**Background**
Tunnel operators inspect linings, joints and roof fixings from scaffolds and lifts, which closes the tunnel. They need a guarded multirotor drone that carries a steerable camera close to walls and roof, in the dark and without satellite positioning. We build 10 a year. We are a small unmanned-aircraft maker with an electronics bench and an assembly shop. Regular suppliers offer machining, casting, moulding, composites, sheet work, printing and circuit boards.

**Goals**
- Carry 1.5 kg at the camera position, including whatever steers and lights the camera.
- Hover for 7 minutes (0.12 h) at 22.2 V, drawing 1,550 W.
- Give thrust of at least 1.6 times the take-off weight, for draughts.
- Aim the camera 50° up and down and correct 25° of roll each way, at 50° a second.
- Light what the camera sees, and measure distance to the surroundings.
- Keep the onboard computer running while batteries are changed.
- Let the operator stop every motor without help from that computer.

**Constraints**
- Size at most 900 mm wide, 750 mm long and 450 mm high; take-off mass at most 9 kg.
- A 70 N push on a rotor guard must not bring it into a blade.
- Land on bare concrete at 3 g.
- Work in dust and dripping water.
- Camera: body 120 mm wide and 67 mm high, 0.57 kg, 1/4-20 tripod socket.
- Laser scanner: 85 mm across, 73.5 mm high, 0.45 kg, 20 W, four M3 threads on a 54 mm square, with a view all round.
- Batteries from the operators' stock: six-cell, 22.2 V, 8 Ah, 51 x 65 mm, 160 to 170 mm long, 1.05 kg each, with XT90 connectors.

---

**What the brief fixes**

Hovering for 0.12 h at 1,550 W takes 186 Wh. One stock pack holds 22.2 x 8 = 178 Wh, so the craft needs two: 355 Wh and 2.1 kg. My mass budget is 6.9 kg, but a piece-by-piece estimate in aluminium comes nearer 8.2 kg, and a hood for the computer may add 0.1 kg. I size lift and landing at 8.3 kg. The load cases are full thrust, a 70 N push on a guard, and a 3 g landing.

**Lift inside 900 x 750 mm**

1. *Eight rotors on four axes.* Four 342 mm propellers would just fill the 750 mm length with their guards. At the same tip speed as mine they give about 11 kgf, or 1.3 times 8.3 kg, which is too little. Eight 305 mm propellers side by side, four to a row, need 1,220 mm. Stacked in pairs, back to back, they fit, and give an estimated 14 kgf after a fifth is lost to the stacking: 14 / 8.3 = 1.69.

2. *Motors.* Torque follows thrust, so hover needs about 0.5 x 8.3 / 14 = 0.30 N m from each motor. A 2814 outrunner, estimated at 0.25 N m rated, would run 19 % over its rating. The bought 2820 has a stator 20 mm long instead of 14, which gives about 0.25 x 20 / 14 = 0.36 N m; I count on 0.35 N m rated and 0.5 N m peak. Winding temperature must be tested. Each bell runs in two ball bearings, which carry 14 / 8 = 1.75 kgf, or 17 N, of thrust.

**A frame that stays out of the discs**

3. *Two cross tubes, joined by side tubes.* Diagonal arms from a hub would be 284 mm long. Cross tubes clamped 46 mm from the centre line leave 184 mm to the motor. Full thrust is 34 N a corner, so the moment is 34 x 184 = 6,300 N mm. The slotted middle of the 16 x 1 mm square tube has a section modulus of about 262 mm³: 24 MPa, or 72 if a slot's corner triples it, against a fatigue strength near 97 for 6061. Signal leads run inside.

4. *Split corner blocks.* Each pair of milled halves holds both tubes between two motor plates. A dowel through each tube's end means that no corner hangs on friction.

5. *Two main plates, 22 mm apart.* The power and converter boards lie between them; their fuses, diodes and converter stages aren't in the model yet, and must be drawn. Over each leg a web ties the plates, so that both share the landing moment.

**Guards and legs**

6. *Three tiers of arcs.* Closed rings would reach to 58 mm from the centre line, inside the plates' edge at 65 mm. The body covers that side, so the arcs run only from -54° to 170°. They clear the blade tips by 11.5 mm. The tiers at 200, 298 and 381 mm enclose both propellers and their spinners. In each tier one shape, turned over, serves all corners.

7. *7075 sheet for the guards.* Carbon fibre would be lighter, but it splits when struck. Aluminium bends, and the damage shows. The 9 kg limit allows it.

8. *Two legs with long skids.* Legs under the corners would stand in the lower rotors. One 12 x 1 mm tube a side leaves the body between the front and rear discs. Standing puts 41 N on each, 127 mm out from the bracket's mouth: 59 MPa without help from the brace, and 177 MPa at 3 g.

**Balancing packs against camera**

9. *Packs behind, camera in front.* The packs give 2.1 x 93.5 = 196 kg mm behind the centre. The camera's cradle gives 0.85 x 132 = 112 and the scanner 0.447 x 100 = 45; the yoke and hanger supply most of the rest.

10. *Direct-drive roll and pitch.* Geared servos would add play, which shows in close pictures. The ranges are 30° of roll and 60° of pitch each way, with stops 2° beyond. Slots and shims bring the mass centre within about 0.8 mm of the pitch axis, so holding takes 0.85 x 9.81 x 0.0008 = 0.007 N m. Reaching 60° a second in 0.1 s, with a 60 mm radius of gyration assumed, takes 0.03 N m; the pitch motor is estimated at 0.12 N m. Roll, with 1.1 kg at 80 mm, takes 0.07 N m against 0.2 N m. A 688 bearing opposite the pitch motor slides 1 mm each way to take up scatter in the bent pieces.

11. *A dovetail camera plate.* It returns the camera to the same balance after each removal. The lamp rides beside the lens and follows the view.

**Power, signals and stopping**

12. *Each pack has its own plug and 125 A fuse.* Eight motors at 26 A and the small loads draw about 215 A, or 108 A a plug, for seconds; the plugs are rated 120 A in bursts, so each pack's share must be measured. Pulling them isolates the motors. A separate 24 V ground socket feeds the computer's converter through a diode, and reaches neither packs nor motors.

13. *The arming button and the receiver's kill channel act on the autopilot.* They bypass the computer.

14. *Cables.* Speed controllers sit on the cross tubes in the propeller wash. Their supply leads run beside the plates. Gimbal leads pass through the hollow axes: they twist inside the roll shaft, and have a loop at the pitch axis.

**How the pieces are made, at 10 a year**

- Main plates, motor plates and rotor guards: 7075 cut flat by laser, so everything is a profile with holes.
- Gimbal frames, tray stays and battery fence: 5052, which takes bends; the gimbal's screw holes are drilled after bending.
- Tubes: sawn; the frame's tubes are drilled in jigs, and the cross tubes' slots milled.
- Clamps, corner blocks, leg brackets and camera plate: 6061, milled.
- Posts: sawn rod, tapped at both ends.
- Scanner deck and balance shims: 5052, cut flat. Pivot housing and pin: turned. Lamp heat sink: sawn from a finned profile. Leg webs: sawn from 6061 bar, faced and drilled. Battery pad and bumpers: foam, cut by laser.
- Tray, autopilot plate and scanner guard: routed phenolic laminate.
- Tees, plug holders, sonar and buzzer brackets: PA12 powder prints, since they combine sockets and odd angles. The status cover is red resin.
- Boards: bought bare, soldered and tested on our bench, then coated with acrylic lacquer; sockets and terminals are masked.
- Bought: motors, propellers, controllers, gimbal motors, camera, scanner, computer, autopilot, rangefinders, sonars, lamp, packs, connectors, dampers, lanyards and fasteners.

**Assembly and service**

1. Fit leg brackets, webs, spacers, tray posts and boards to the lower plate.
2. Clamp the cross tubes; fit the plug panel and bolt on its lugs.
3. Build the upper deck aside and screw it on. It lifts off later with the tubes still clamped.
4. Screw the motors to their plates. Set corner blocks, dowels and plates on the tubes, bolt each corner through, and add the controllers.
5. Add legs and skids, then tray and gimbal. Tie the two lanyards round hanger and lower plate.
6. Fit the spoked guards, check rotation and the kill switch, then fit propellers and outer arcs.
7. Strap in the packs and plug them in last. Change them as a pair: both come out before either goes in.

**Check against the brief**

- Size: met; 804 x 676 x 444 mm of the 900 x 750 x 450 allowed.
- Mass: to be weighed; budget 6.9 kg, estimate 8.2 kg. The computer's hood may make that 8.3 kg of the 9 allowed.
- Payload 1.5 kg: to be tested. Gimbal, camera and lamp use about 1.4 kg, and hang on four rubber dampers in tension. Two slack lanyards of aramid strap, each tied round a bar of the hanger and a rail of the lower plate, catch them after 4 mm if the rubber tears.
- Hover time: to be tested. Power rises with mass to the power 1.5, so 8.3 kg may draw 2,050 W; 0.12 h then uses 246 of 355 Wh.
- 1,550 W: missed by estimate, at 2,050 W for 8.3 kg; to be measured. Meeting it means losing 1.4 kg: would the buyer accept 2,050 W, since by that sum the packs still last 7 minutes?
- Thrust: 14 / 8.3 = 1.69 times the weight by estimate; to be tested.
- Camera angles: met, at 60° and 30° against 50° and 25°. Looking fully up, a wide-angle frame has the front tube across its top, and the plates' noses and the rotor guards at its sides. Would zooming in past them suit the buyer?
- Camera speed: 60° a second by estimate; to be tested.
- Light: to be tested. The lamp follows the camera, but its beam has to cover a wide-angle frame.
- Ranging: met by scanner, two rangefinders and four sonars.
- Computer during a pack change: not shown until the diodes and converter stages are drawn; the changeover to the ground supply has then to be tested.
- Independent stop: met by wiring, as button and receiver lead straight to the autopilot, which drives all eight controllers. The radio's reach in a tunnel is to be tested.
- Guard push: to be tested. A top arc should begin to yield near 86 N. How far the posts, 18 mm outside the blade tips, and the spokes move at 70 N has to be worked out first.
- 3 g landing: to be tested. The feet have no soft stroke, and a 10 cm drop on concrete brings legs and plates near yield. Soft feet must be added, and a landing on one skid, which doubles the leg's 177 MPa, worked out.
- Dust and drips: missed. My boards are coated, but motor windings, speed controllers, autopilot, camera and computer stand in the open air. All but the computer need sealed or coated types, or covers. A hood with a dust filter must cover the computer. Its filter's area, its openings for the leads and the cooling of 45 W inside it have to be worked out, and then tested. The model below doesn't have this hood, which holds up its release.
- Camera and scanner interfaces: met, by a 1/4-20 screw and four M3 on a 54 mm square. Packs: a 170 mm one just fills the bay, so its fit between the foam bumpers must be tried. Are the stock's plugs anti-spark, as drawn?
- Scanner's view all round: missed in part. Its own guard and posts cross it, and the rotor guards, the upper propellers, the antennas and the computer shadow what it sees downward. On 18 mm deck standoffs its window's lower edge would lie at 344 mm, 39 mm below the top arcs' upper face; on the 60 mm ones it lies at 386 mm, 3 mm above it. The scanner's sway on this tall stand must be measured. Will the buyer accept the shadows of its guard and posts, and of what lies below?

design.py (build123d, millimetres) builds the pieces and their assembly, and ends with product, the parts list, where each made piece names the folder of its shop programs. Its other words: bodies: what moves as one, the first standing still; joins: how the copies of a body hold; joints: a tree, each at 0 in the pose drawn; cables: drawn only; order: each copy with the way it comes from, and how far; show: about six seconds of the product at work; yearly: how many are made in a year; spec: the ratings, loads, sizes and flows of such a product; drives: what moves each axis; tools: tool points with their payload; balances: it walks, flies, swims or balances. Part 1 of 4:

FILE: design.py
"""Guarded coaxial octocopter for tunnel inspection, with a two-axis camera gimbal. Its front is +y."""

import math
from itertools import combinations

from build123d import *


# ---------------------------------------------------------------- sizes

# Holes for screws
CLEAR_M4, CLEAR_M3, CLEAR_M25 = 4.5, 3.4, 2.9
TAP_DRILL = {2.5: 2.05, 3: 2.5, 4: 3.3}
PITCH = {2.5: 0.45, 3: 0.5, 4: 0.7, 6: 1.0}
THREAD_DEPTH, DRILL_DEPTH = 7.5, 9.5
INSERT_D, INSERT_L = 4, 5
END_CHAMFER, LEAD_IN = 0.3, 0.4
PRINT_PLAY = 0.25  # at each side of a printed seat

# Tube frame
FRAME_Z = 290
ARM_X, ARM_Y = 230, 166
TUBE, SIDE_TUBE, TUBE_WALL = 16, 12, 1
SEAT_PLAY, SPLIT = 0.1, 0.3
CLAMP_H, CLAMP_W, CLAMP_L, CLAMP_X, CLAMP_BOLT = 11, 10, 33, 46, 12
BLOCK_X, BLOCK_Y, BLOCK_R, BLOCK_WINDOW, BLOCK_WINDOW_R = 36, 44, 4.5, 25, 3.5
BLOCK_BOLT_X, BLOCK_BOLT_Y = 13.5, 17.5
DOWEL_D, DOWEL_L, DOWEL_HOLE, DOWEL_X, DOWEL_Y = 2.5, 20, 2.6, 15, 17.5  # a dowel through each tube's end and its block
CROSS_TUBE_L = 2 * ARM_X + BLOCK_X
SIDE_TUBE_L = 2 * ARM_Y - TUBE - 1
# Cable slots in each half of a cross tube: from x, to x, width
TOP_SLOTS = [(102, 120, 5)]
OUTER_SLOTS = [(2, 25, 10), (102, 120, 5), (176, 198, 5)]
INNER_SLOTS = [(2, 41, 10)]
SLOT_R = 2

# Main plates
PLATE_T, UPPER_T = 2, 1.5
PLATE_X, PLATE_Y, SHOULDER_X, WAIST_Y = 65, 196, 52, 154
END_BOLT_Y, TAIL_BOLT_X, GUARD_BOLT_X = 189, 30, 46
VIEW_NOTCH_X, VIEW_NOTCH_Y = 38, 156
LOWER_TOP, UPPER_UNDER = FRAME_Z - CLAMP_H, FRAME_Z + CLAMP_H
LOWER_UNDER, UPPER_TOP = LOWER_TOP - PLATE_T, UPPER_UNDER + UPPER_T
SPACER_X, SPACER_Y = 58, (74, 114)
WEB_T, WEB_L, WEB_SCREW_Y, WEB_WINDOW_D, WEB_WINDOW_Y, WEB_HEAD_HOLE = 6, 68, 30, 14, 17, 6.2  # between the plates, over each leg
# Windows for air and cables: centre x, centre y, width, length
LOWER_WINDOWS = [(0, -86, 94, 82), (0, -8, 52, 48), (0, 88, 26, 96), (0, -163, 68, 34),
                 (43, 50, 16, 56), (-43, 50, 16, 56), (43, 114, 16, 56), (-43, 114, 16, 56)]
UPPER_WINDOWS = [(37, -21, 22, 74), (-37, -21, 22, 74), (0, -20, 36, 80), (0, 94, 62, 104), (44, 100, 14, 60), (-44, 100, 14, 60), (0, -169, 68, 22)]
WINDOW_R = 5

# Rotor motor, 28 x 20 stator: four M3 on a 25 circle
SPIDER_T, MOTOR_PLATE_T = 3, 2
MOTOR_D, MOTOR_H, MOTOR_BASE_H, MOTOR_PCD, MOTOR_RELIEF = 35, 36, 5.5, 25, 16
MOTOR_Z = {1: UPPER_UNDER + SPIDER_T, -1: LOWER_TOP - MOTOR_PLATE_T}  # the upper and the lower tier's seats
STATOR_D, STATOR_H, STATOR_Z, SLOTS, POLES = 28, 20, 9, 12, 14
MOTOR_SHAFT, MOTOR_BEARING_D, MOTOR_BEARING_W = 4, 9, 4
MOTOR_BEARING_Z = (1.5, 25)
PROP_SEAT, PROP_HUB_D, PROP_HUB_H, PROP_BORE, PROP_FLATS = 38, 20, 7.5, 8, 6.5
SPINNER_D, SPINNER_H, SPINNER_THREAD = 14, 15.5, 6
PROP_D, PROP_PITCH, PROP_ANGLE = 305, 114, 20
# Blade sections: radius, chord, thickness
BLADE = [(6, 14, 4.4), (25, 20, 3.6), (45, 27, 2.8), (70, 30, 2.4), (95, 27, 2), (120, 21, 1.6), (140, 14, 1.2), (PROP_D / 2, 6, 0.8)]
ESC_X, ESC_L, ESC_W, ESC_T = 144, 42, 15, 6

# Guards
ARC_R, GUARD_R, GUARD_W, GUARD_BOSS = 168, 173, 8, 5.5  # the posts stand on lugs outside the arc
GUARD_T, SPOKED_T, LINK_T = 2, 3, 2
LINK_ANGLE = -54
SPOKE_ANGLES = (-30, 45, 120)
POST_ANGLES = (*SPOKE_ANGLES, 170)
SPOKE_ROOT, SPOKE_FORK_R = 44, 16
POST_D, UPPER_POST_L, LOWER_POST_L, STUD_L = 5, 80, 96, 14
SPOKED_Z = UPPER_UNDER - SPOKED_T
TOP_ARC_Z, BOTTOM_ARC_Z = UPPER_UNDER + UPPER_POST_L, SPOKED_Z - LOWER_POST_L - GUARD_T
LINK_X = ARM_X + GUARD_R * math.cos(math.radians(LINK_ANGLE))
LINK_Y = ARM_Y + GUARD_R * math.sin(math.radians(LINK_ANGLE))
STAY_W = 6
GUARD_TAB, GUARD_TAB_W = (GUARD_BOLT_X - ARM_X, END_BOLT_Y - ARM_Y), 10  # the middle arc's inner end is bolted under the upper plate
CRUSH_D, CRUSH_BORE, CRUSH_HOLE = 4.5, 2.7, 4.6  # the spacer that takes the stay's screw through the side tube
SONAR_R, SONAR_D, SONAR_L, SONAR_WALL, SONAR_BOSS = 138, 16, 12, 2, 9
TIE_R, TIE_W, TIE_T = 95, 2.5, 1

# Landing gear
SKID_X, SKID_L, SKID_CAP_D, SKID_CAP_L, SKID_CAP_END, SKID_CAP_BORE = 210, 470, 22, 22, 4, 11.6
SKID_Z = SKID_CAP_D / 2
LEG_D, LEG_SPLAY, BRACE_D, BRACE_Z = 12, 30, 8, 116
SKID_WALL = 0.8
SIN_SPLAY, COS_SPLAY = math.sin(math.radians(LEG_SPLAY)), math.cos(math.radians(LEG_SPLAY))
LEG_REACH = (LOWER_UNDER - SKID_Z) / COS_SPLAY  # along the leg, from the skid's axis to the lower plate
LEG_ROOT_X = SKID_X - LEG_REACH * SIN_SPLAY
BRACE_REACH = (BRACE_Z - SKID_Z) / COS_SPLAY
BRACKET_T, BRACKET_L, BRACKET_SEAT, BRACKET_FOOT, BRACKET_FOOT_H = 18, 54, 24, 18, 12
BRACKET_EAR, BRACKET_EAR_FROM, BRACKET_PINCH, BRACKET_PINCH_AT = 15, 35, 10.5, (41, 49.5)
BRACKET_BORE = LEG_D + 0.05
BRACKET_SCREW_X, BRACKET_SCREW_Y = (-13, 3), (-4.5, 4.5)
BRACKET_SCREWS = [(x, y) for x in BRACKET_SCREW_X for y in BRACKET_SCREW_Y]
WEB_X = LEG_ROOT_X + BRACKET_SCREW_X[1]
SLIT_W, SLIT_SAW_D, SLIT_FROM, SLIT_REACH = 1.5, 40, 42, 4
TEE_WALL, TEE_SLIT, TEE_BOSS_D, TEE_BOSS_H, TEE_BOLT_OFF, TEE_WEB, NUT_TRAP_AF, NUT_TRAP = 2.5, 1, 9.5, 12, 4.5, 5, 5.8, 2.4
SKID_TEE_SEAT, BRACE_TEE_SEAT = 8, 12
LEG_L = LEG_REACH - BRACKET_SEAT - SKID_TEE_SEAT
BRACE_L = 2 * (SKID_X - BRACE_REACH * SIN_SPLAY - BRACE_TEE_SEAT)

# Battery tray and plugs. XT90 housing: 22.5 x 10.5, pins 11 apart
PACK_W, PACK_L, PACK_H, PACK_X, PACK_VOLTS = 51, 165, 65, 26, 22.2
BAY_L, PACK_FRONT = 170, -11  # between the bumpers: it takes packs of 160 to 170, which the straps and the pad hold
TRAY_POST_D, TRAY_POST_L, TRAY_POST_X, TRAY_POST_Y = 6, 91, 59, (-42, -148)
TRAY_SHEET, TRAY_BEND_R, TRAY_STAY_W, TRAY_STAY_END = 1.5, 1.5, 8, 5  # the stays and the fence that brace the tray
TRAY_SPAN = TRAY_POST_Y[0] - TRAY_POST_Y[1]
TRAY_STAY_FOOT = (TRAY_SPAN - TRAY_POST_L) / 2  # from a post to the bend of its stay, which rises at 45 degrees
TRAY_DROP = TRAY_POST_L + TRAY_SHEET
TRAY_T, TRAY_W, TRAY_SLAT_X, TRAY_SLAT_W, TRAY_SLATS = 2.5, 130, 16, 9, [(-41, 40), (-127, 66)]
TRAY_TOP = LOWER_UNDER - TRAY_DROP
TRAY_UNDER = TRAY_TOP - TRAY_T
PAD_T, BUMPER_T, BUMPER_H = 4, 2, 10
PACK_Z, PACK_Y, PACK_REAR = TRAY_TOP + PAD_T, PACK_FRONT - PACK_L / 2, PACK_FRONT - PACK_L
TRAY_REAR, FENCE_Y = PACK_FRONT - BAY_L - BUMPER_T, PACK_FRONT + BUMPER_T
FENCE_W, FENCE_BAR, FENCE_ARM, FENCE_TAB_W, FENCE_TAB_L, FENCE_SCREW_Y = 75, 18, 9, 12, 12, 7.5
FENCE_SCREW_X = (FENCE_W - FENCE_TAB_W) / 2
STRAP_Y, STRAP_W, STRAP_T, STRAP_SLOT = (-52, -125), 20, 1, 3.5
STRAP_X = PACK_X + PACK_W / 2
XT_W, XT_H, XT_L, XT_PINS, XT_NOSE, XT_GRIP, XT_WALL = 22.5, 10.5, 20, 11, 11, 15, 1.2
PANEL_W, PANEL_SOCKET_X = 70, 13.5
XT_LEDGE, SLEEVE_PROUD, PARK_GRIP, PARK_CAP_END = 1.5, 2, 0.25, 1  # a socket stops on a ledge round its solder cups
RACK_W, RACK_L, RACK_H, RACK_WALL_T, RACK_WALL_W, RACK_WALL_H = 84, 31, 15, 13, 58, 17
RACK_SOCKET_X, RACK_SOCKET_Z, RACK_PARK_X, RACK_PARK_Z, RACK_SCREW_X, RACK_SCREW_Y = 27, -7.5, 14, 10, 10, TRAY_REAR + 7
BUTTON_AT = (0, TRAY_REAR - 12)  # under the rack: below the lowest guard and 80 outside the nearest disc
BUZZER_D, BUZZER_T, BUZZER_AT, BUZZER_SCREW, BUZZER_WALL, BUZZER_FOOT = 33, 6, (80, -90, 196), (59, -80), 3, 3
RANGE_L, RANGE_W, RANGE_H, RANGE_BARREL, RANGE_BARREL_X, RANGE_SCREW_X = 52, 22, 10, 19, 16, 20
RANGE_DOWN_Y, RANGE_UP_Y = -77, -106
HARNESS_X, HARNESS_Y, HARNESS_DROP, HARNESS_BORE = 34, -80, 4.5, 3.5
SUPPLY_CLIP_X, SUPPLY_CLIP_Y = 48, -70  # keeps the gimbal's supply lead out of the lower rangefinder's beam

# Boards between the main plates
BOARD_SPACER, BOARD_HOLE, WIRE_HOLE = 4, 3.2, 2.15
BOARD_Z = LOWER_TOP + BOARD_SPACER
POWER_W, POWER_L, POWER_T, POWER_Y, POWER_HOLES = 90, 112, 2, -86, (80, 102)
POWER_TOP = BOARD_Z + POWER_T
TERMINAL_X, TERMINAL_Y, TERMINAL_SIDE, TERMINAL_H, TERMINAL_HOLE = (-22, -7.5, 7.5, 22), -48.5, 10, 6, 4.3  # M4: plus and minus of each pack
TERMINAL_PIN_PITCH, TERMINAL_PIN_HOLE = 4.435, 1.85
LUG_D, LUG_T, LUG_BARREL_D, LUG_NECK, LUG_L = 8, 1, 6, 6.5, 14.5
XT30_W, XT30_H, XT30_PINS, XT30_HOLE, XT30_BODY, XT30_NOSE, XT30_PLUG_L, XT30_WALL = 10.2, 5.2, 5, 1.9, 8, 6, 13, 0.7  # XT30: 10.2 x 5.2, pins 5 apart
ESC_SOCKET_Y, GROUND_SOCKET_X, FEED_SOCKET_X, PAYLOAD_SOCKET_X, SENSE_PLUG = (-12, 3, 22, 37), -18, 0, 18, (0, 6)
# The sockets stand at the board's edges, with their mouths outward: x, y, and the angle from +y
ESC_SOCKETS = [(side * (POWER_W / 2 - XT30_BODY), y, -90 * side) for side in (1, -1) for y in ESC_SOCKET_Y]
FRONT_SOCKETS = [(x, POWER_L / 2 - XT30_BODY, 0) for x in (GROUND_SOCKET_X, FEED_SOCKET_X, PAYLOAD_SOCKET_X)]
LANE_X, LANE_PITCH, LANE_TIE_Y = 68, 3, (50, 100)  # the speed controllers' leads run beside the plates, two over two
CONVERTER_W, CONVERTER_L, CONVERTER_T, CONVERTER_Y, CONVERTER_HOLES = 46, 112, 1.6, 86, (37, 103)
CONVERTER_INLET, CONVERTER_OUT_X, CONVERTER_OUT_PITCH = [(-3, -51), (3, -51)], 19, 4.6
CONVERTER_RAILS = [(-34.5, 5, 2), (-11.5, 16, 2.8), (11.5, 12, 1.7), (34.5, 12, 1.3)]  # y, volts and amperes: autopilot, computer, scanner, lamp

# Upper deck
PILOT_Y, PILOT_W, PILOT_L, PILOT_H, PILOT_DAMPERS = -20, 44, 84, 12, (32, 98)
# Silicone gel of 0.12 MPa: under the autopilot's 48 g the four mounts swing at about 20 Hz sideways and 40 Hz upright; the rotors turn at 110
GEL_D, GEL_H, GEL_THREAD = 8, 12, 4
PILOT_PLATE_Z = UPPER_TOP + GEL_H
PILOT_Z = PILOT_PLATE_Z + LINK_T
COMPUTER_SIDE, COMPUTER_T, COMPUTER_HOLES, COMPUTER_STANDOFF = 102, 1.6, (95, 90), 35  # NUC board and holes
COMPUTER_PORTS, COMPUTER_JACK_X, COOLER_H, PILOT_SOCKET = (-28, -10, 8, 27), 22, 14, 2
COMPUTER_Z = UPPER_TOP + COMPUTER_STANDOFF
SCANNER_Y, SCANNER_D, SCANNER_H, SCANNER_HOLES = 100, 85, 73.5, 54  # four M3 on a 54 square
DECK_SIDE, DECK_T, DECK_HOLE, DECK_POSTS, DECK_STANDOFF, SCANNER_POST_L = 94, 1.5, 44, 80, 60, 76  # lifts the scanner's window above the top arcs
DECK_Z = UPPER_TOP + DECK_STANDOFF
SCANNER_Z = DECK_Z + DECK_T
ANTENNA_X, ANTENNA_Y, ANTENNA_D, ANTENNA_L, ANTENNA_HOLE = 57, 40, 8, 52, 6.5
RECEIVER_AT, RECEIVER_SIZE = (-10, -140), (47, 26, 8)

# Gimbal
GIMBAL_Z, PITCH_Y = 154, 132
ROLL_RANGE, PITCH_RANGE = 30, 60
DAMPER_D, DAMPER, DAMPER_X, DAMPER_Y = 15, 12, 27, (60, 146)
DAMPER_END, DAMPER_STUD, DAMPER_BOSS, DAMPER_THREAD = 1, 8, 4.5, 6
HANGER_T, HANGER_Y, HANGER_W, HANGER_BEND_R, HANGER_END = 4, 22, 68, 4, 8
HANGER_H = LOWER_UNDER - DAMPER - GIMBAL_Z
HANGER_WINDOW, HANGER_DECK_WINDOW = (62, 36, 66), (91, 40, 110)  # middle, width, length
LANYARD_Y, LANYARD_GAP, LANYARD_SLACK = 110, 2, 4  # near the gimbal's mass centre; they catch it if the dampers tear
ROLL_D, ROLL_L, ROLL_PCD, ROLL_BORE, ROLL_HOLE = 46, 25, 25, 11, 13
PITCH_D, PITCH_L, PITCH_PCD, PITCH_BORE = 36, 22, 20, 9
GROMMET_BORE, GROMMET_LIP = 7.4, 1.5
CLIP_Z, CLIP_REACH, CLIP_BORE = -24, 3.5, 2.2
YOKE_Y = HANGER_Y + ROLL_L
YOKE_T, YOKE_H, YOKE_X, YOKE_CORNER, YOKE_BEND_R, YOKE_HUB, YOKE_EYE = 4, 14, 104, 20, 4, 17, 16
YOKE_HOLD_X, YOKE_CLIP_Z = 65, 1  # a tie on the left and a clip on the right keep the leads out of the cradle's swing
BUNDLE_DEEP, BUNDLE_H = 7, 10  # the six leads on the yoke's left half
CRADLE_T, CRADLE_BEND_R, CRADLE_DROP, CRADLE_W = 3, 3, 44, 36
CRADLE_X = YOKE_X - PITCH_L
CRADLE_WINDOW, CRADLE_LEAD = (-46, 44, 18), (65.5, 8)  # middle x, length, width; x, y
ROLL_STOP_D, ROLL_STOP_R, ROLL_STOP_L, STOP_MARGIN = 8, 32, 30, 2
ROLL_STOP_ANGLE = ROLL_RANGE + STOP_MARGIN + math.degrees(math.asin((YOKE_H + ROLL_STOP_D) / 2 / ROLL_STOP_R))
PITCH_STOP_R, STOP_SLOT_W, STOP_SLOT_DEEP = 12.5, 5.5, 3  # a screw's head runs in this slot, and meets its ends 2 degrees past the range
BEARING_BORE, BEARING_D, BEARING_W, BEARING_RING = 8, 16, 5, 10.6  # 688 ball bearing
HOUSING_D, HOUSING_L, HOUSING_BORE = 34, 16.5, 14
BEARING_FLOAT = 1  # each way: the motor locates the pitch axis, and this bearing takes up the bent pieces' scatter
PIN_FLANGE_D, PIN_FLANGE_T, PIN_BORE, PIN_L = 30, 4.5, 5, 11
BEARING_SEAT, BEARING_JOURNAL = BEARING_D + 0.02, BEARING_BORE + 0.004  # G7, in which the outer ring slides, and k5
CONTROLLER_Z, CONTROLLER_SIZE, CONTROLLER_SCREW_X, CONTROLLER_EAR = 56, (40, 10, 40), 24, 2
IMU_Z, IMU_SIZE = -27, (20, 16, 4)
CAMERA_X, CAMERA_REAR, CAMERA_W, CAMERA_H, CAMERA_DEEP = 10, -31, 120, 67, 38
SCREEN_X, SCREEN_Z, SCREEN_W, SCREEN_H = -13, 26, 66, 42
LENS_X, LENS_Z, LENS_D, LENS_L = -8, 31, 62, 45
USB_Y, USB_Z, USB_SHELL, USB_BODY = 25, 26, (8.3, 2.5, 6), (12, 6.5, 8)  # USB-C: width, height and length
TRIPOD_D, TRIPOD_PITCH, TRIPOD_AT, TRIPOD_CLEAR, TRIPOD_BORE, TRIPOD_SEAT = 6.35, 1.27, (-5, 19), 6.6, 13, 4  # 1/4-20 tripod socket
MOUNT_X, MOUNT_Y = CAMERA_X + TRIPOD_AT[0], CAMERA_REAR + TRIPOD_AT[1]
# Quick release with an Arca-Swiss dovetail, 38 wide at 45 degrees
DOVETAIL_W, DOVETAIL_LAND, QUICK_L, QUICK_T, QUICK_LIP, QUICK_LIP_H = 38, 1, 44, 7.5, 3, 2
JAW_W, JAW_L, JAW_BASE, JAW_H, JAW_SCREW_X, JAW_SCREW_Y, KNOB_D, KNOB_L, KNOB_GAP = 48, 30, 4.5, 8, 12, -6, 10, 16, 10
QUICK_STOP_Y = (JAW_L + 5.5) / 2  # this screw's head meets the clamp, so that the camera comes back to its balance
# The balance is trimmed fore and aft by slots in the cradle, sideways by the slot in the camera plate, and in height by shims
TRIM_Y, TRIM_X, SHIMS, SHIM_T, CRADLE_TONGUE = 10, 5, 3, 1, 11
JAW_Z = CRADLE_T + SHIMS * SHIM_T - CRADLE_DROP
CAMERA_Z = JAW_Z + JAW_BASE + QUICK_T
# The lamp rides on the cradle's left side, beside the lens
SINK_W, SINK_H, SINK_BASE, SINK_SPINE, FINS, FIN_T, FIN_PITCH, SINK_SCREW_Z = 23, 36, 6, 3, 7, 1.4, 5, 10
LAMP_W, LAMP_T, LAMP_SCREW_X, LENS_PITCH = 22, 4, 7, 18
LAMP_X, LAMP_Y, LAMP_Z = CRADLE_T + SINK_W / 2 - CRADLE_X, 20, 28
STATUS_AT, STATUS_L, STATUS_W, STATUS_H, STATUS_WALL, STATUS_SCREW_X, STATUS_SEAT = (14, 8), 68, 34, 22, 1.6, 17, 3.4
STATUS_BOARD_X, STATUS_BOARD_L, STATUS_BOARD_W, STATUS_BOARD_T, STATUS_PADS = 4, 50, 26, 1.6, [(22, -2), (22, 2)]

BASE = (Align.CENTER, Align.CENTER, Align.MIN)
TOP = (Align.CENTER, Align.CENTER, Align.MAX)
SIGNS = (1, -1)
CORNERS = [(1, 1), (-1, 1), (-1, -1), (1, -1)]  # front right, front left, rear left, rear right


# ---------------------------------------------------------------- patterns and sketches

def polar(radius, angle):
    return radius * math.cos(math.radians(angle)), radius * math.sin(math.radians(angle))


def four(width, length, y=0):
    """The corners of a rectangle that is centred on the line x = 0."""
    return [(sx * width / 2, y + sy * length / 2) for sx, sy in CORNERS]


def pairs(x, ys):
    return [(side * x, y) for y in ys for side in SIGNS]


def bolt_circle(pcd):
    return [polar(pcd / 2, 45 + 90 * k) for k in range(4)]


def kinks(sketch):
    """The vertices at which an outline turns sharply."""
    ends = [(edge @ t, edge % t) for edge in sketch.edges() for t in (0, 1)]
    ways = lambda vertex: [way for at, way in ends if (at - Vector(vertex)).length < 1e-4]
    return [v for v in sketch.vertices() if any(a.cross(b).length > 0.01 for a, b in combinations(ways(v), 2))]


CLAMP_BOLTS = [(sx * CLAMP_X, sy * ARM_Y + side * CLAMP_BOLT) for sx, sy in CORNERS for side in SIGNS]
TAIL_BOLTS, GUARD_BOLTS = pairs(TAIL_BOLT_X, [-END_BOLT_Y]), four(2 * GUARD_BOLT_X, 2 * END_BOLT_Y)
FRAME_SPACERS = [at for y in SPACER_Y for at in four(2 * SPACER_X, 2 * y)]
BLOCK_BOLTS = four(2 * BLOCK_BOLT_X, 2 * BLOCK_BOLT_Y)
BLOCK_DOWELS = [(side * DOWEL_X, 0) for side in SIGNS] + [(0, side * DOWEL_Y) for side in SIGNS]
LEG_SCREWS, WEB_BOLTS = pairs(LEG_ROOT_X + BRACKET_SCREW_X[0], BRACKET_SCREW_Y), pairs(WEB_X, BRACKET_SCREW_Y)
WEB_SCREWS = four(2 * WEB_X, 2 * WEB_SCREW_Y)
TRAY_POSTS = pairs(TRAY_POST_X, TRAY_POST_Y)
POWER_SCREWS, CONVERTER_SCREWS = four(*POWER_HOLES, POWER_Y), four(*CONVERTER_HOLES, CONVERTER_Y)
GIMBAL_DAMPERS, PILOT_MOUNTS = pairs(DAMPER_X, DAMPER_Y), four(*PILOT_DAMPERS, PILOT_Y)
COMPUTER_MOUNTS, DECK_MOUNTS = four(*COMPUTER_HOLES, PILOT_Y), four(DECK_POSTS, DECK_POSTS, SCANNER_Y)
RANGE_UP_SCREWS, RANGE_DOWN_SCREWS = pairs(RANGE_SCREW_X, [RANGE_UP_Y]), pairs(RANGE_SCREW_X, [RANGE_DOWN_Y])
RACK_SCREWS, FENCE_SCREWS = pairs(RACK_SCREW_X, [RACK_SCREW_Y]), pairs(FENCE_SCREW_X, [FENCE_Y + FENCE_SCREW_Y])
ROLL_STOPS = [polar(ROLL_STOP_R, angle) for angle in (ROLL_STOP_ANGLE, 180 - ROLL_STOP_ANGLE)]
CONTROLLER_SCREWS = pairs(CONTROLLER_SCREW_X, [CONTROLLER_Z])
STATUS_SCREWS = [(STATUS_AT[0] + side * STATUS_SCREW_X, STATUS_AT[1]) for side in SIGNS]
JAW_SCREWS = [(MOUNT_X + x, MOUNT_Y + y) for x, y in pairs(JAW_SCREW_X, [JAW_SCREW_Y])]
SINK_SCREWS = [(LAMP_Y - SINK_BASE / 2, LAMP_Z + side * SINK_SCREW_Z) for side in SIGNS]
TERMINALS = [(x, TERMINAL_Y) for x in TERMINAL_X]
PACK_LEAD_X = [side * PANEL_SOCKET_X + pin * XT_PINS / 2 for side in (-1, 1) for pin in (-1, 1)]


def mouths(part, plane):
    """The rims of the holes in a part's faces that lie in a plane."""
    faces = [face for face in part.faces().filter_by(plane) if abs(plane.to_local_coords(face.center()).Z) < 0.001]
    return [edge for face in faces for wire in face.inner_wires() for edge in wire.edges()]


def main_plate_sketch(windows):
    """The outline that both main plates share; the notch in the nose frees the camera's view upward."""
    side = [(SHOULDER_X, PLATE_Y), (PLATE_X, WAIST_Y), (PLATE_X, -WAIST_Y), (SHOULDER_X, -PLATE_Y)]
    with BuildSketch() as sketch:
        Polygon(*side[::-1], *[(-x, y) for x, y in side], align=None)
        with Locations((0, PLATE_Y)):
            Rectangle(2 * VIEW_NOTCH_X, 2 * (PLATE_Y - VIEW_NOTCH_Y), mode=Mode.SUBTRACT)
        fillet(sketch.vertices(), 4)
        for x, y, width, length in windows:
            with Locations((x, y)):
                RectangleRounded(width, length, WINDOW_R, mode=Mode.SUBTRACT)
    return sketch.sketch


def guard_sketch(spokes=()):
    """A guard arc round the motor's axis, with a lug at each post and at the link."""
    path = Edge.make_circle(ARC_R, start_angle=LINK_ANGLE, end_angle=POST_ANGLES[-1])
    with BuildSketch() as sketch:
        SlotArc(path, GUARD_W)
        for angle in spokes:
            SlotCenterPoint(polar((SPOKE_ROOT + ARC_R - 2) / 2, angle), polar(SPOKE_ROOT, angle), GUARD_W)
        if spokes:
            fillet(kinks(sketch), SPOKE_FORK_R)
            with Locations(*[Pos(*polar(SPOKE_ROOT, angle)) * Rot(0, 0, angle) for angle in spokes]):
                Circle(GUARD_BOSS)
        with Locations(*[Pos(*polar(GUARD_R, angle)) * Rot(0, 0, angle) for angle in (LINK_ANGLE, *POST_ANGLES)]):
            Circle(GUARD_BOSS)
        fillet(kinks(sketch), 5)
        if spokes:
            SlotCenterPoint((Vector(GUARD_TAB) + Vector(polar(GUARD_R, POST_ANGLES[-1]))) / 2, GUARD_TAB, GUARD_TAB_W)
    return sketch.sketch


def hanger_leg_sketch(top):
    """The hanger's upright, about the roll axis: two bars that meet in the motor's seat."""
    middle, width, length = HANGER_WINDOW
    with BuildSketch() as sketch:
        with BuildLine():
            shoulder = ROLL_STOPS[0][1] + 8
            seat = CenterArc((0, 0), ROLL_D / 2, 195, 150)
            Polyline(seat @ 1, (HANGER_W / 2 - 3, shoulder), (HANGER_W / 2, top - 20), (HANGER_W / 2, top), (-HANGER_W / 2, top),
                     (-HANGER_W / 2, top - 20), (3 - HANGER_W / 2, shoulder), seat @ 0)
        make_face()
        with Locations((0, middle)):
            RectangleRounded(width, length, WINDOW_R, mode=Mode.SUBTRACT)
        Circle(ROLL_HOLE / 2, mode=Mode.SUBTRACT)
    return sketch.sketch


def hanger_deck_sketch(start):
    """The hanger's flange, which hangs on the dampers; y as on the craft."""
    middle, width, length = HANGER_DECK_WINDOW
    end = DAMPER_Y[1] + HANGER_END
    with BuildSketch() as sketch:
        with Locations((0, (start + end) / 2)):
            Rectangle(HANGER_W, end - start)
        fillet(sketch.vertices().group_by(Axis.Y)[-1], 7)
        with Locations((0, middle)):
            RectangleRounded(width, length, WINDOW_R, mode=Mode.SUBTRACT)
    return sketch.sketch


def yoke_eye_sketch(radius, bore, back, ahead=0):
    """A motor seat on the yoke's strip, which runs from -back to ahead along x."""
    with BuildSketch() as sketch:
        with Locations(((ahead - back) / 2, 0)):
            Rectangle(back + ahead, YOKE_H)
        with Locations(Rot(0, 0, 90)):
            Circle(radius)
        fillet([v for v in kinks(sketch) if abs(v.X) < radius], 4)
        Circle(bore / 2, mode=Mode.SUBTRACT)
    return sketch.sketch


def cradle_side_sketch(drop, ear=False):
    """A side of the cradle about the pitch axis; the left one has an ear for the lamp."""
    front, top, foot = LAMP_Y + CRADLE_T, LAMP_Z + SINK_H / 2 - 2, LAMP_Z - SINK_H / 2
    with BuildSketch() as sketch:
        Circle(CRADLE_W / 2)
        with Locations((0, -drop / 2)):
            Rectangle(CRADLE_W, drop)
        if ear:
            Polygon((0, 0), (CRADLE_W / 2, 0), (front, foot), (front, top), (LAMP_Y / 2, top), (-foot, foot), align=None)
            fillet(sketch.vertices().group_by(Axis.Y)[-1], 4)
        Circle(PITCH_BORE / 2, mode=Mode.SUBTRACT)
    return sketch.sketch


def cradle_floor_sketch(half):
    """The cradle's floor: two bars, slots that balance the camera, and a hole for the status lamp's lead."""
    middle, length, width = CRADLE_WINDOW
    with BuildSketch() as sketch:
        Rectangle(2 * half, CRADLE_W)
        with Locations((MOUNT_X, -CRADLE_W / 2)):
            RectangleRounded(2 * JAW_SCREW_X + 12, 2 * CRADLE_TONGUE, WINDOW_R)
        fillet([v for v in kinks(sketch) if abs(v.X) < half - 1], 3)
        with Locations((middle, 0)):
            RectangleRounded(length, width, WINDOW_R, mode=Mode.SUBTRACT)
        with Locations(*JAW_SCREWS):
            SlotCenterToCenter(TRIM_Y, CLEAR_M3, rotation=90, mode=Mode.SUBTRACT)
        with Locations(CRADLE_LEAD):
            Circle(PITCH_BORE / 2, mode=Mode.SUBTRACT)
    return sketch.sketch


def fence_web_sketch():
    """The flat of the fence between its bends, from the tray's top: a bar for the bumper, and two arms that spread to the lower plate."""
    half, inner, low = FENCE_W / 2, FENCE_W / 2 - FENCE_TAB_W, TRAY_BEND_R + TRAY_SHEET
    high = TRAY_DROP - low
    side = [(inner, 2 * low), (inner, low), (half, low), (half, FENCE_BAR), (FENCE_ARM, FENCE_BAR), (half, high - low), (half, high), (inner, high),
            (inner, high - 2 * low)]
    with BuildSketch() as sketch:
        Polygon(*side, (0, FENCE_BAR + FENCE_ARM / 2), *[(-x, z) for x, z in side[::-1]], align=None)
        fillet([v for v in sketch.vertices() if abs(v.X) < half - 1 and low + 1 < v.Y < high / 2], TRAY_SHEET)
    return sketch.sketch


def fence_tab_sketch():
    """The fence's two tabs at one end, from y = 0 where their bend ends."""
    outer = TRAY_BEND_R + TRAY_SHEET
    with BuildSketch() as sketch:
        with Locations(*pairs(FENCE_SCREW_X, [0])):
            Rectangle(FENCE_TAB_W, FENCE_TAB_L - outer, align=(Align.CENTER, Align.MIN))
        fillet(sketch.vertices().group_by(Axis.Y)[-1], 3)
    return sketch.sketch


def sink_outline():
    """The section of the lamp's heat sink: y = 0 is the lamp's face, and its spine lies on the cradle."""
    tip, root = SINK_W / 2, SINK_SPINE - SINK_W / 2
    corners = [(-tip, -SINK_BASE - FINS * FIN_PITCH)]
    for k in range(FINS, 0, -1):
        back = -SINK_BASE - k * FIN_PITCH
        corners += [(tip, back), (tip, back + FIN_T), (root, back + FIN_T), (root, back + FIN_PITCH)]
    return corners + [(tip, -SINK_BASE), (tip, 0), (-tip, 0)]


def dovetail_outline(height):
    """The camera plate's section, from its underside."""
    side = [(DOVETAIL_W / 2, 0), (DOVETAIL_W / 2, DOVETAIL_LAND), (DOVETAIL_W / 2 + DOVETAIL_LAND - height, height)]
    return side + [(-x, z) for x, z in side[::-1]]


def on_bracket(x, z):
    """A point given along and under the lower plate, in the leg bracket's own axes (x down the leg, y outward)."""
    return x * SIN_SPLAY - z * COS_SPLAY, x * COS_SPLAY + z * SIN_SPLAY


def leg_bracket_sketch():
    half = BRACKET_T / 2
    heel = on_bracket(-BRACKET_FOOT, -BRACKET_FOOT_H)
    throat = (heel[0] + (-half - heel[1]) * SIN_SPLAY / COS_SPLAY, -half)
    with BuildSketch() as sketch:
        Polygon(on_bracket(-BRACKET_FOOT, 0), heel, throat, (BRACKET_EAR_FROM - 6, -half), (BRACKET_EAR_FROM, -BRACKET_EAR),
                (BRACKET_L, -BRACKET_EAR), (BRACKET_L, half), on_bracket(half / COS_SPLAY, 0), align=None)
        fillet([v for v in sketch.vertices() if abs(v.Y + half) < 0.01 and v.X > 0], 5)
        fillet([v for v in kinks(sketch) if v.Y < -half - 1 and v.X > -5], 2)
    return sketch.sketch


def tee_bolts(branch_d, angle):
    """A pinch bolt in each armpit of a tee."""
    across, beside = LEG_D / 2 + TEE_BOLT_OFF, branch_d / 2 + TEE_BOLT_OFF
    cos, sin = polar(1, angle)
    return [((across * cos + side * beside) / sin, across) for side in SIGNS]


# ---------------------------------------------------------------- frame

def make_lower_plate():
    with BuildPart() as plate:
        extrude(main_plate_sketch(LOWER_WINDOWS), PLATE_T)
        with Locations(*CLAMP_BOLTS, *TAIL_BOLTS, *FRAME_SPACERS, *LEG_SCREWS, *WEB_BOLTS, *WEB_SCREWS, *TRAY_POSTS, *FENCE_SCREWS,
                       *POWER_SCREWS, *CONVERTER_SCREWS, *GIMBAL_DAMPERS):
            Hole(CLEAR_M3 / 2)
    return plate.part


def make_upper_plate():
    with BuildPart() as plate:
        extrude(main_plate_sketch(UPPER_WINDOWS), UPPER_T)
        with Locations(*CLAMP_BOLTS, *TAIL_BOLTS, *GUARD_BOLTS, *FRAME_SPACERS, *WEB_SCREWS, *PILOT_MOUNTS, *COMPUTER_MOUNTS, *DECK_MOUNTS, *RANGE_UP_SCREWS):
            Hole(CLEAR_M3 / 2)
        with Locations(*WEB_BOLTS):
            Hole(WEB_HEAD_HOLE / 2)
        with Locations(*pairs(ANTENNA_X, [ANTENNA_Y])):
            Hole(ANTENNA_HOLE / 2)
    return plate.part


def make_leg_web():
    """Joins the plates over a leg, whose outer bolts pass through it: both plates share the skid's moment."""
    with BuildPart() as web:
        Box(WEB_T, WEB_L, 2 * CLAMP_H)
        with Locations(Plane.YZ), Locations(*pairs(WEB_WINDOW_Y, [0])):
            Hole(WEB_WINDOW_D / 2)
        with Locations(*[(0, y) for y in BRACKET_SCREW_Y]):
            Hole(CLEAR_M3 / 2)
        with Locations(*[Rot(turn, 0, 0) * Pos(0, side * WEB_SCREW_Y, CLAMP_H) for side in SIGNS for turn in (0, 180)]):
            add(tapped_hole(3), mode=Mode.SUBTRACT)
    return web.part


def square_tube_sketch(side):
    with BuildSketch(Plane.YZ) as sketch:
        Rectangle(side, side)
        Rectangle(side - 2 * TUBE_WALL, side - 2 * TUBE_WALL, mode=Mode.SUBTRACT)
    return sketch.sketch


def make_cross_tube():
    """Along x; +y is the side away from the body."""
    walls = [(Plane.XY, TOP_SLOTS), (Plane(Plane.XZ.origin, (1, 0, 0), (0, 1, 0)), OUTER_SLOTS), (Plane.XZ, INNER_SLOTS)]
    with BuildPart() as tube:
        extrude(square_tube_sketch(TUBE), CROSS_TUBE_L / 2, both=True)
        for wall, slots in walls:
            with BuildSketch(wall.offset(TUBE / 2)):
                for start, end, width in slots:
                    with Locations(*pairs((start + end) / 2, [0])):
                        RectangleRounded(end - start, width, SLOT_R)
            extrude(amount=-2 * TUBE_WALL, mode=Mode.SUBTRACT)
        with Locations(*pairs(ARM_X - DOWEL_X, [0])):
            Hole(DOWEL_HOLE / 2)
    return tube.part


def make_side_tube():
    with BuildPart() as tube:
        extrude(square_tube_sketch(SIDE_TUBE), SIDE_TUBE_L / 2, both=True)
        Hole(CLEAR_M25 / 2)
        Cylinder(CRUSH_HOLE / 2, SIDE_TUBE, align=TOP, mode=Mode.SUBTRACT)
        with Locations(*pairs(ARM_Y - DOWEL_Y, [0])):
            Hole(DOWEL_HOLE / 2)
    return tube.part


def tube_clamp(hole):
    """The tube's axis is x; two of these close on it with a gap between them."""
    with BuildPart() as clamp:
        with BuildSketch(Plane.XY.offset(SPLIT / 2)):
            RectangleRounded(CLAMP_W, CLAMP_L, 2)
        extrude(amount=CLAMP_H - SPLIT / 2)
        Box(CLAMP_W, TUBE + SEAT_PLAY, TUBE, mode=Mode.SUBTRACT)
        with Locations((0, CLAMP_BOLT), (0, -CLAMP_BOLT)):
            Hole(hole / 2)
    return clamp.part


def make_clamp_half():
    return tube_clamp(CLEAR_M3)


def make_clamp_cap():
    """Tapped through, for the clamp's bolts from below and the upper plate's screws from above: the deck lifts off, and the tubes stay clamped."""
    return tube_clamp(3)


def make_corner_block():
    """Half of the block: seats for the cross tube and the side tube, and a window for the heads of the motor's screws.
    The side tube's seat is the deeper by its glue, so that the bolts always close on the cross tube."""
    with BuildPart() as block:
        with BuildSketch(Plane.XY.offset(SPLIT / 2)):
            RectangleRounded(BLOCK_X, BLOCK_Y, BLOCK_R)
            RectangleRounded(BLOCK_WINDOW, BLOCK_WINDOW, BLOCK_WINDOW_R, mode=Mode.SUBTRACT)
        extrude(amount=CLAMP_H - SPLIT / 2)
        Box(BLOCK_X, TUBE + SEAT_PLAY, TUBE, mode=Mode.SUBTRACT)
        Box(SIDE_TUBE + SEAT_PLAY, BLOCK_Y, SIDE_TUBE + SEAT_PLAY, mode=Mode.SUBTRACT)
        with Locations(*BLOCK_BOLTS):
            Hole(CLEAR_M3 / 2)
        with Locations(*BLOCK_DOWELS):
            Hole(DOWEL_HOLE / 2)
    return block.part


def make_motor_plate():
    with BuildPart() as plate:
        with BuildSketch():
            RectangleRounded(BLOCK_X, BLOCK_Y, BLOCK_R)
        extrude(amount=MOTOR_PLATE_T)
        Hole(MOTOR_RELIEF / 2)
        with Locations(*BLOCK_BOLTS, *bolt_circle(MOTOR_PCD)):
            Hole(CLEAR_M3 / 2)
    return plate.part


def make_spider_plate():
    """The upper motor's plate, with a webbed ear for each spoke of the guard."""
    x, y = BLOCK_X / 2, BLOCK_Y / 2
    tips = [[Vector(SPOKE_ROOT + GUARD_BOSS, side * GUARD_BOSS).rotate(Axis.Z, angle) for side in (-1, 1)] for angle in SPOKE_ANGLES]
    valleys = [Vector(polar(y + 1, (a + b) / 2)) for a, b in zip(SPOKE_ANGLES, SPOKE_ANGLES[1:])]
    with BuildPart() as plate:
        with BuildSketch() as sketch:
            Polygon((-x, -y), (x, -y), *tips[0], valleys[0], *tips[1], valleys[1], *tips[2], (-x, y / 2), align=None)
            fillet([v for v in sketch.vertices() if Vector(v).length < y + 2], SPOKE_FORK_R)
            fillet(kinks(sketch), BLOCK_R)
        extrude(amount=SPIDER_T)
        Hole(MOTOR_RELIEF / 2)
        with Locations(*BLOCK_BOLTS, *bolt_circle(MOTOR_PCD), *[polar(SPOKE_ROOT, angle) for angle in SPOKE_ANGLES]):
            Hole(CLEAR_M3 / 2)
    return plate.part


# ---------------------------------------------------------------- guards

def make_guard_arc():
    with BuildPart() as arc:
        extrude(guard_sketch(), GUARD_T)
        with Locations(*[polar(GUARD_R, angle) for angle in (LINK_ANGLE, *POST_ANGLES)]):
            Hole(CLEAR_M25 / 2)
    return arc.part


def make_spoked_guard():
    with BuildPart() as guard:
        extrude(guard_sketch(SPOKE_ANGLES), SPOKED_T)
        with Locations(*[polar(GUARD_R, angle) for angle in (LINK_ANGLE, *POST_ANGLES)], polar(SONAR_R, SPOKE_ANGLES[-1])):
            Hole(CLEAR_M25 / 2)
        with Locations(*[polar(SPOKE_ROOT, angle) for angle in SPOKE_ANGLES], GUARD_TAB):
            Hole(CLEAR_M3 / 2)
    return guard.part


def make_guard_link():
    with BuildPart() as link:
        with BuildSketch():
            SlotCenterToCenter(2 * LINK_Y, GUARD_W + 1, rotation=90)
        extrude(amount=LINK_T)
        with Locations((0, LINK_Y), (0, -LINK_Y)):
            Hole(CLEAR_M25 / 2)
    return link.part


def make_guard_stay():
    """The middle tier's link, with a stem to the side tube."""
    root = (ARM_X - LINK_X, 0)
    with BuildPart() as stay:
        with BuildSketch() as sketch:
            SlotCenterToCenter(2 * LINK_Y, GUARD_W + 1, rotation=90)
            SlotCenterPoint((root[0] / 2, 0), root, STAY_W)
            with Locations(root):
                Circle(GUARD_BOSS)
            fillet(kinks(sketch), 8)
        extrude(amount=LINK_T)
        with Locations((0, LINK_Y), (0, -LINK_Y), root):
            Hole(CLEAR_M25 / 2)
    return stay.part


def tapped_hole(thread, depth=THREAD_DEPTH, drilled=DRILL_DEPTH):
    """What a blind tapped hole takes away below z = 0."""
    core = TAP_DRILL[thread] / 2
    point = core / math.tan(math.radians(59))
    with BuildPart() as hole:
        with BuildSketch(Plane.XZ):
            Polygon((0, 0), (0, -drilled - point), (core, -drilled), (core, -depth), (thread / 2, -depth), (thread / 2, 0), align=None)
        revolve(axis=Axis.Z)
    return hole.part


def post(diameter, length, thread):
    with BuildPart() as rod:
        Cylinder(diameter / 2, length, align=BASE)
        chamfer(rod.edges().filter_by(GeomType.CIRCLE), END_CHAMFER)
        with Locations(Pos(0, 0, length), Rot(180, 0, 0)):
            add(tapped_hole(thread), mode=Mode.SUBTRACT)
    return rod.part


def make_upper_post():
    return post(POST_D, UPPER_POST_L, 2.5)


def make_lower_post():
    return post(POST_D, LOWER_POST_L, 2.5)


def make_sonar_bracket():
    """Stands on a spoke by one screw, and looks along +y."""
    outside = SONAR_D / 2 + SONAR_WALL
    with BuildPart() as bracket:
        with BuildSketch(Plane.XZ.offset(-SONAR_BOSS / 2 + SONAR_WALL)):
            with Locations((0, outside)):
                Circle(outside)
            Rectangle(SONAR_BOSS, outside, align=(Align.CENTER, Align.MIN))
        extrude(amount=-SONAR_L - SONAR_WALL)
        Box(SONAR_BOSS, SONAR_BOSS, INSERT_L + 2, align=BASE)
        with BuildSketch(Plane.XZ.offset(-SONAR_BOSS / 2)):
            with Locations((0, outside)):
                Circle(SONAR_D / 2 + PRINT_PLAY)
        extrude(amount=-SONAR_L, mode=Mode.SUBTRACT)
        chamfer(mouths(bracket, Plane.XZ.offset(-SONAR_BOSS / 2 - SONAR_L)), LEAD_IN)
        with BuildSketch(Plane.XZ.offset(-SONAR_BOSS / 2)):
            with Locations((0, outside + 2)):
                Circle(3)
        extrude(amount=SONAR_WALL, mode=Mode.SUBTRACT)
        Cylinder(3.5 / 2, INSERT_L + 1, align=BASE, mode=Mode.SUBTRACT)
    return bracket.part


# ---------------------------------------------------------------- landing gear

def round_tube(diameter, length, wall=TUBE_WALL):
    with BuildPart() as tube:
        with BuildSketch():
            Circle(diameter / 2)
            Circle(diameter / 2 - wall, mode=Mode.SUBTRACT)
        extrude(amount=length)
    return tube.part


def make_leg():
    return round_tube(LEG_D, LEG_L)


def make_skid():
    return round_tube(LEG_D, SKID_L, SKID_WALL)


def make_brace():
    return round_tube(BRACE_D, BRACE_L)


def make_leg_bracket():
    """x runs down the leg from where its axis meets the lower plate."""
    half = BRACKET_T / 2
    up = Vector(*on_bracket(0, 1), 0)
    with BuildPart() as bracket:
        extrude(leg_bracket_sketch(), half, both=True)
        with BuildSketch(Plane.YZ.offset(BRACKET_SEAT)):
            Circle(BRACKET_BORE / 2)
        extrude(amount=BRACKET_L, mode=Mode.SUBTRACT)
        chamfer(mouths(bracket, Plane.YZ.offset(BRACKET_L)), LEAD_IN)
        with BuildSketch():
            saw_y = -SLIT_REACH - SLIT_SAW_D / 2
            SlotCenterPoint((BRACKET_L, saw_y), (SLIT_FROM, saw_y), SLIT_SAW_D)
        extrude(amount=SLIT_W / 2, both=True, mode=Mode.SUBTRACT)
        with Locations(*[(x, -BRACKET_PINCH) for x in BRACKET_PINCH_AT]):
            Hole(3 / 2)
            Cylinder(CLEAR_M3 / 2, half, align=BASE, mode=Mode.SUBTRACT)
        with Locations(*[Plane((*on_bracket(x, 0), y), z_dir=up) for x, y in BRACKET_SCREWS]):
            add(tapped_hole(3), mode=Mode.SUBTRACT)
    return bracket.part

def tee(start, end, branch_d, seat, reach, angle, web):
    """A slit sleeve along x with a socket at an angle to it; two bolts draw both shut."""
    branch = Plane((0, 0, 0), z_dir=(*polar(1, angle), 0))
    bolts = tee_bolts(branch_d, angle)
    with BuildPart() as part:
        with BuildSketch(Plane.YZ.offset(start)):
            Circle(LEG_D / 2 + TEE_WALL)
        extrude(amount=end - start)
        chamfer(part.edges().filter_by(GeomType.CIRCLE), 0.8)
        with BuildSketch(branch):
            Circle(branch_d / 2 + TEE_WALL - 0.2)
        extrude(amount=reach)
        with BuildSketch():
            Polygon((web[0], 0), (web[1], 0), (web[1], LEG_D / 2), polar(reach - 3, angle), (web[0], LEG_D / 2), align=None)
        extrude(amount=TEE_WEB / 2, both=True)
        with Locations(*bolts):
            Cylinder(TEE_BOSS_D / 2, TEE_BOSS_H)
        with BuildSketch(Plane.YZ.offset(start)):
            Circle((LEG_D + SEAT_PLAY) / 2)
        extrude(amount=end - start, mode=Mode.SUBTRACT)
        with BuildSketch(branch.offset(seat)):
            Circle((branch_d + SEAT_PLAY) / 2)
        extrude(amount=reach, mode=Mode.SUBTRACT)
        chamfer([edge for plane in (Plane.YZ.offset(start), Plane.YZ.offset(end), branch.offset(reach)) for edge in mouths(part, plane)], LEAD_IN)
        Box(4 * reach, 2 * reach, TEE_SLIT, align=(Align.CENTER, Align.MIN, Align.CENTER), mode=Mode.SUBTRACT)
        with Locations(*bolts):
            Hole(CLEAR_M3 / 2)
        with BuildSketch(Plane.XY.offset(NUT_TRAP - TEE_BOSS_H / 2)):
            with Locations(*bolts):
                RegularPolygon(NUT_TRAP_AF / 2, 6, major_radius=False)
        extrude(amount=-TEE_BOSS_H, mode=Mode.SUBTRACT)
        with BuildSketch(Plane.XY.offset(TEE_BOSS_H / 2)):
            with Locations(*bolts):
                Circle(3.1)
        extrude(amount=TEE_BOSS_H, mode=Mode.SUBTRACT)
    return part.part


def make_skid_tee():
    return tee(-38, 38, LEG_D, SKID_TEE_SEAT, 44, 90, (-22, 22))


def make_brace_tee():
    return tee(-20, 45, BRACE_D, BRACE_TEE_SEAT, 38, 90 - LEG_SPLAY, (-15, 42))


# ---------------------------------------------------------------- battery tray

def make_battery_tray():
    """x and y as on the craft."""
    with BuildPart() as tray:
        with BuildSketch() as sketch:
            with Locations((0, TRAY_REAR)):
                RectangleRounded(TRAY_W, FENCE_Y + BUMPER_T - TRAY_REAR, 6, align=(Align.CENTER, Align.MIN))
            with Locations(*pairs(FENCE_SCREW_X, [FENCE_Y])):
                Rectangle(FENCE_TAB_W + 2, 2 * FENCE_TAB_L)
            fillet(kinks(sketch), 3)
            for y, length in TRAY_SLATS:
                with Locations((0, y)), GridLocations(TRAY_SLAT_X, 0, 6, 1):
                    SlotOverall(length, TRAY_SLAT_W, rotation=90, mode=Mode.SUBTRACT)
            with Locations(*pairs(STRAP_X + STRAP_T / 2, STRAP_Y)):
                SlotCenterToCenter(STRAP_W, STRAP_SLOT, rotation=90, mode=Mode.SUBTRACT)
        extrude(amount=TRAY_T)
        with Locations(*TRAY_POSTS, *RANGE_DOWN_SCREWS, *RACK_SCREWS, *FENCE_SCREWS, BUZZER_SCREW):
            Hole(CLEAR_M3 / 2)
    return tray.part


def make_battery_pad():
    """Lies over the screws' heads, and grips the packs."""
    with BuildPart() as pad:
        with BuildSketch():
            with Locations((0, TRAY_REAR)):
                RectangleRounded(2 * STRAP_X - 4, PACK_FRONT - TRAY_REAR, 6, align=(Align.CENTER, Align.MIN))
            for y, length in TRAY_SLATS:
                with Locations((0, y)):
                    RectangleRounded(5 * TRAY_SLAT_X + 4, length - 8, 6, mode=Mode.SUBTRACT)
        extrude(amount=PAD_T)
    return pad.part


def make_battery_bumper():
    """Keeps the packs' ends off the rack and the fence."""
    with BuildPart() as bumper:
        with BuildSketch():
            RectangleRounded(RACK_WALL_W, BUMPER_H, 2, align=(Align.CENTER, Align.MIN))
        extrude(amount=BUMPER_T)
    return bumper.part


def make_battery_fence():
    """The packs' front stop, which also braces the tray sideways; y = 0 is the face toward them, and z = 0 the tray's top."""
    outer = TRAY_BEND_R + TRAY_SHEET
    with BuildPart() as fence:
        extrude(Plane.XZ * fence_web_sketch(), TRAY_SHEET, dir=(0, 1, 0))
        for tab, bend, side in ((0, outer, Align.MAX), (TRAY_DROP - TRAY_SHEET, TRAY_DROP - outer, Align.MIN)):
            extrude(Pos(0, outer, tab) * fence_tab_sketch(), TRAY_SHEET, dir=(0, 0, 1))
            for x in (FENCE_SCREW_X, -FENCE_SCREW_X):
                with BuildSketch(Plane.YZ.offset(x)):
                    with Locations((outer, bend)):
                        Circle(outer)
                        Circle(TRAY_BEND_R, mode=Mode.SUBTRACT)
                        Rectangle(outer, outer, align=(Align.MAX, side), mode=Mode.INTERSECT)
                extrude(amount=FENCE_TAB_W / 2, both=True)
        with Locations(*pairs(FENCE_SCREW_X, [FENCE_SCREW_Y])):
            Hole(CLEAR_M3 / 2)
    return fence.part


def make_tray_stay():
    """Braces the tray fore and aft: from under a rear post, which is its origin, to the top of the front one."""
    slant, end = TRAY_SHEET / 2 * math.tan(math.radians(22.5)), TRAY_SPAN + TRAY_STAY_END
    face = lambda y, z: [(-TRAY_STAY_END, z), (TRAY_STAY_FOOT + y, z), (TRAY_SPAN - TRAY_STAY_FOOT + y, TRAY_POST_L + z), (end, TRAY_POST_L + z)]
    under, over = face(slant, 0), face(-slant, TRAY_SHEET)
    with BuildPart() as stay:
        with BuildSketch(Plane.YZ) as sketch:
            Polygon(*under, *over[::-1], align=None)
            for corners, radius in (((over[1], under[2]), TRAY_BEND_R), ((under[1], over[2]), TRAY_BEND_R + TRAY_SHEET)):
                fillet([sketch.vertices().sort_by_distance(corner)[0] for corner in corners], radius)
        extrude(amount=TRAY_STAY_W / 2, both=True)
        with Locations((0, 0), (0, TRAY_SPAN)):
            Hole(CLEAR_M3 / 2)
    return stay.part


def make_tray_post():
    return post(TRAY_POST_D, TRAY_POST_L, 3)


def xt_sketch(less=0.0):
    """The keyed section of an XT90 housing, across y."""
    with BuildSketch(Plane.XZ) as sketch:
        Rectangle(XT_W - 2 * less, XT_H - 2 * less)
        chamfer(sketch.vertices().group_by(Axis.X)[-1], 2.5)
    return sketch.sketch


def make_plug_panel():
    """Sits between the plates' tails; y = 0 is its rear face. Two sleeves lead the packs' unfused wires through the cross tube;
    they have room for the sockets' solder cups with their heat-shrink, and pass the cable lugs."""
    depth = PLATE_Y - ARM_Y - TUBE / 2
    start, end, height = OUTER_SLOTS[0]
    with BuildPart() as panel:
        with BuildSketch():
            RectangleRounded(PANEL_W, depth, 3, align=(Align.CENTER, Align.MIN))
        extrude(amount=CLAMP_H, both=True)
        with BuildSketch(Plane.XZ.offset(-depth)):
            with Locations(*pairs(PANEL_SOCKET_X, [0])):
                RectangleRounded(end - start - 2 * PRINT_PLAY, height - 2 * PRINT_PLAY, SLOT_R)
        extrude(amount=-TUBE - SLEEVE_PROUD)
        for side in SIGNS:
            extrude(Pos(side * PANEL_SOCKET_X, 0, 0) * xt_sketch(-PRINT_PLAY), XT_L, dir=(0, 1, 0), mode=Mode.SUBTRACT)
        with BuildSketch(Plane.XZ):
            with Locations(*pairs(PANEL_SOCKET_X, [0])):
                RectangleRounded(XT_W - 2 * XT_LEDGE, XT_H - 2 * XT_LEDGE, SLOT_R)
        extrude(amount=-depth - TUBE - SLEEVE_PROUD, mode=Mode.SUBTRACT)
        chamfer(mouths(panel, Plane.XZ), LEAD_IN)
        with Locations(*pairs(TAIL_BOLT_X, [PLATE_Y - END_BOLT_Y])):
            Hole(CLEAR_M3 / 2)
    return panel.part


def make_socket_rack():
    """The packs' rear stop: two sockets below the tray, two parking caps above it. Its origin is the tray's lower rear edge."""
    rear = -XT_L
    with BuildPart() as rack:
        with BuildSketch():
            with Locations((0, rear)):
                RectangleRounded(RACK_W, RACK_L, 3, align=(Align.CENTER, Align.MIN))
        extrude(amount=-RACK_H)
        with BuildSketch():
            RectangleRounded(RACK_WALL_W, RACK_WALL_T, 2, align=(Align.CENTER, Align.MAX))
        extrude(amount=RACK_WALL_H)
        for side in SIGNS:
            socket = Pos(side * RACK_SOCKET_X, rear, RACK_SOCKET_Z)
            extrude(socket * xt_sketch(-PRINT_PLAY), XT_L, dir=(0, 1, 0), mode=Mode.SUBTRACT)
            extrude(socket * xt_sketch(XT_LEDGE), RACK_L, dir=(0, 1, 0), mode=Mode.SUBTRACT)
            extrude(Pos(side * RACK_PARK_X, -RACK_WALL_T, RACK_PARK_Z) * xt_sketch(-PRINT_PLAY), XT_NOSE, dir=(0, 1, 0), mode=Mode.SUBTRACT)
        chamfer(mouths(rack, Plane.XZ.offset(-rear)) + mouths(rack, Plane.XZ.offset(RACK_WALL_T)), LEAD_IN)
        with Locations(*pairs(RACK_SCREW_X, [RACK_SCREW_Y - TRAY_REAR])):
            Hole(INSERT_D / 2, INSERT_L + 2)
    return rack.part


def make_buzzer_bracket():
    """Its origin is the screw on the tray's edge; the buzzer faces -y."""
    x, y, z = BUZZER_AT[0] - BUZZER_SCREW[0], BUZZER_AT[1] - BUZZER_SCREW[1], BUZZER_AT[2] - TRAY_TOP
    with BuildPart() as bracket:
        with BuildSketch(Plane.XZ.offset(-y)):
            with Locations((x, z)):
                Circle(BUZZER_D / 2 + 1)
            Polygon((-5, 0), (x, 0), (x, z + 8), (-5, z), align=None)
        extrude(amount=-BUZZER_WALL)
        with Locations((0, y, 0)):
            Box(10, 6 - y, BUZZER_FOOT, align=(Align.CENTER, Align.MIN, Align.MIN))
        Hole(CLEAR_M3 / 2)
    return bracket.part


# ---------------------------------------------------------------- boards and upper deck

def board(width, length, thickness, holes, wires=()):
    with BuildPart() as bare:
        with BuildSketch():
            RectangleRounded(width, length, 3)
        extrude(amount=thickness)
        with Locations(*holes):
            Hole(BOARD_HOLE / 2)
        for pads, diameter in wires:
            with Locations(*pads):
                Hole(diameter / 2)
    return bare.part


def make_power_board():
    sockets = [(Vector(x, y) + Vector(side * XT30_PINS / 2, 0).rotate(Axis.Z, angle)) for x, y, angle in ESC_SOCKETS + FRONT_SOCKETS for side in SIGNS]
    legs = [(x + i * TERMINAL_PIN_PITCH, y + j * TERMINAL_PIN_PITCH) for x, y in TERMINALS for i in (-1, 0, 1) for j in (-1, 0, 1) if i or j]
    return board(POWER_W, POWER_L, POWER_T, four(*POWER_HOLES), [(TERMINALS, TERMINAL_HOLE), (legs, TERMINAL_PIN_HOLE), (sockets, XT30_HOLE)])


def make_converter_board():
    return board(CONVERTER_W, CONVERTER_L, CONVERTER_T, four(*CONVERTER_HOLES), [(CONVERTER_INLET, WIRE_HOLE)])


def make_status_board():
    return board(STATUS_BOARD_L, STATUS_BOARD_W, STATUS_BOARD_T, [(side * STATUS_SCREW_X - STATUS_BOARD_X, 0) for side in SIGNS])


def make_autopilot_plate():
    with BuildPart() as plate:
        with BuildSketch():
            RectangleRounded(PILOT_W, PILOT_DAMPERS[1] + 12, 6)
            RectangleRounded(PILOT_W - 20, PILOT_L - 30, WINDOW_R, mode=Mode.SUBTRACT)
        extrude(amount=LINK_T)
        with Locations(*four(*PILOT_DAMPERS)):
            Hole(CLEAR_M3 / 2)
    return plate.part
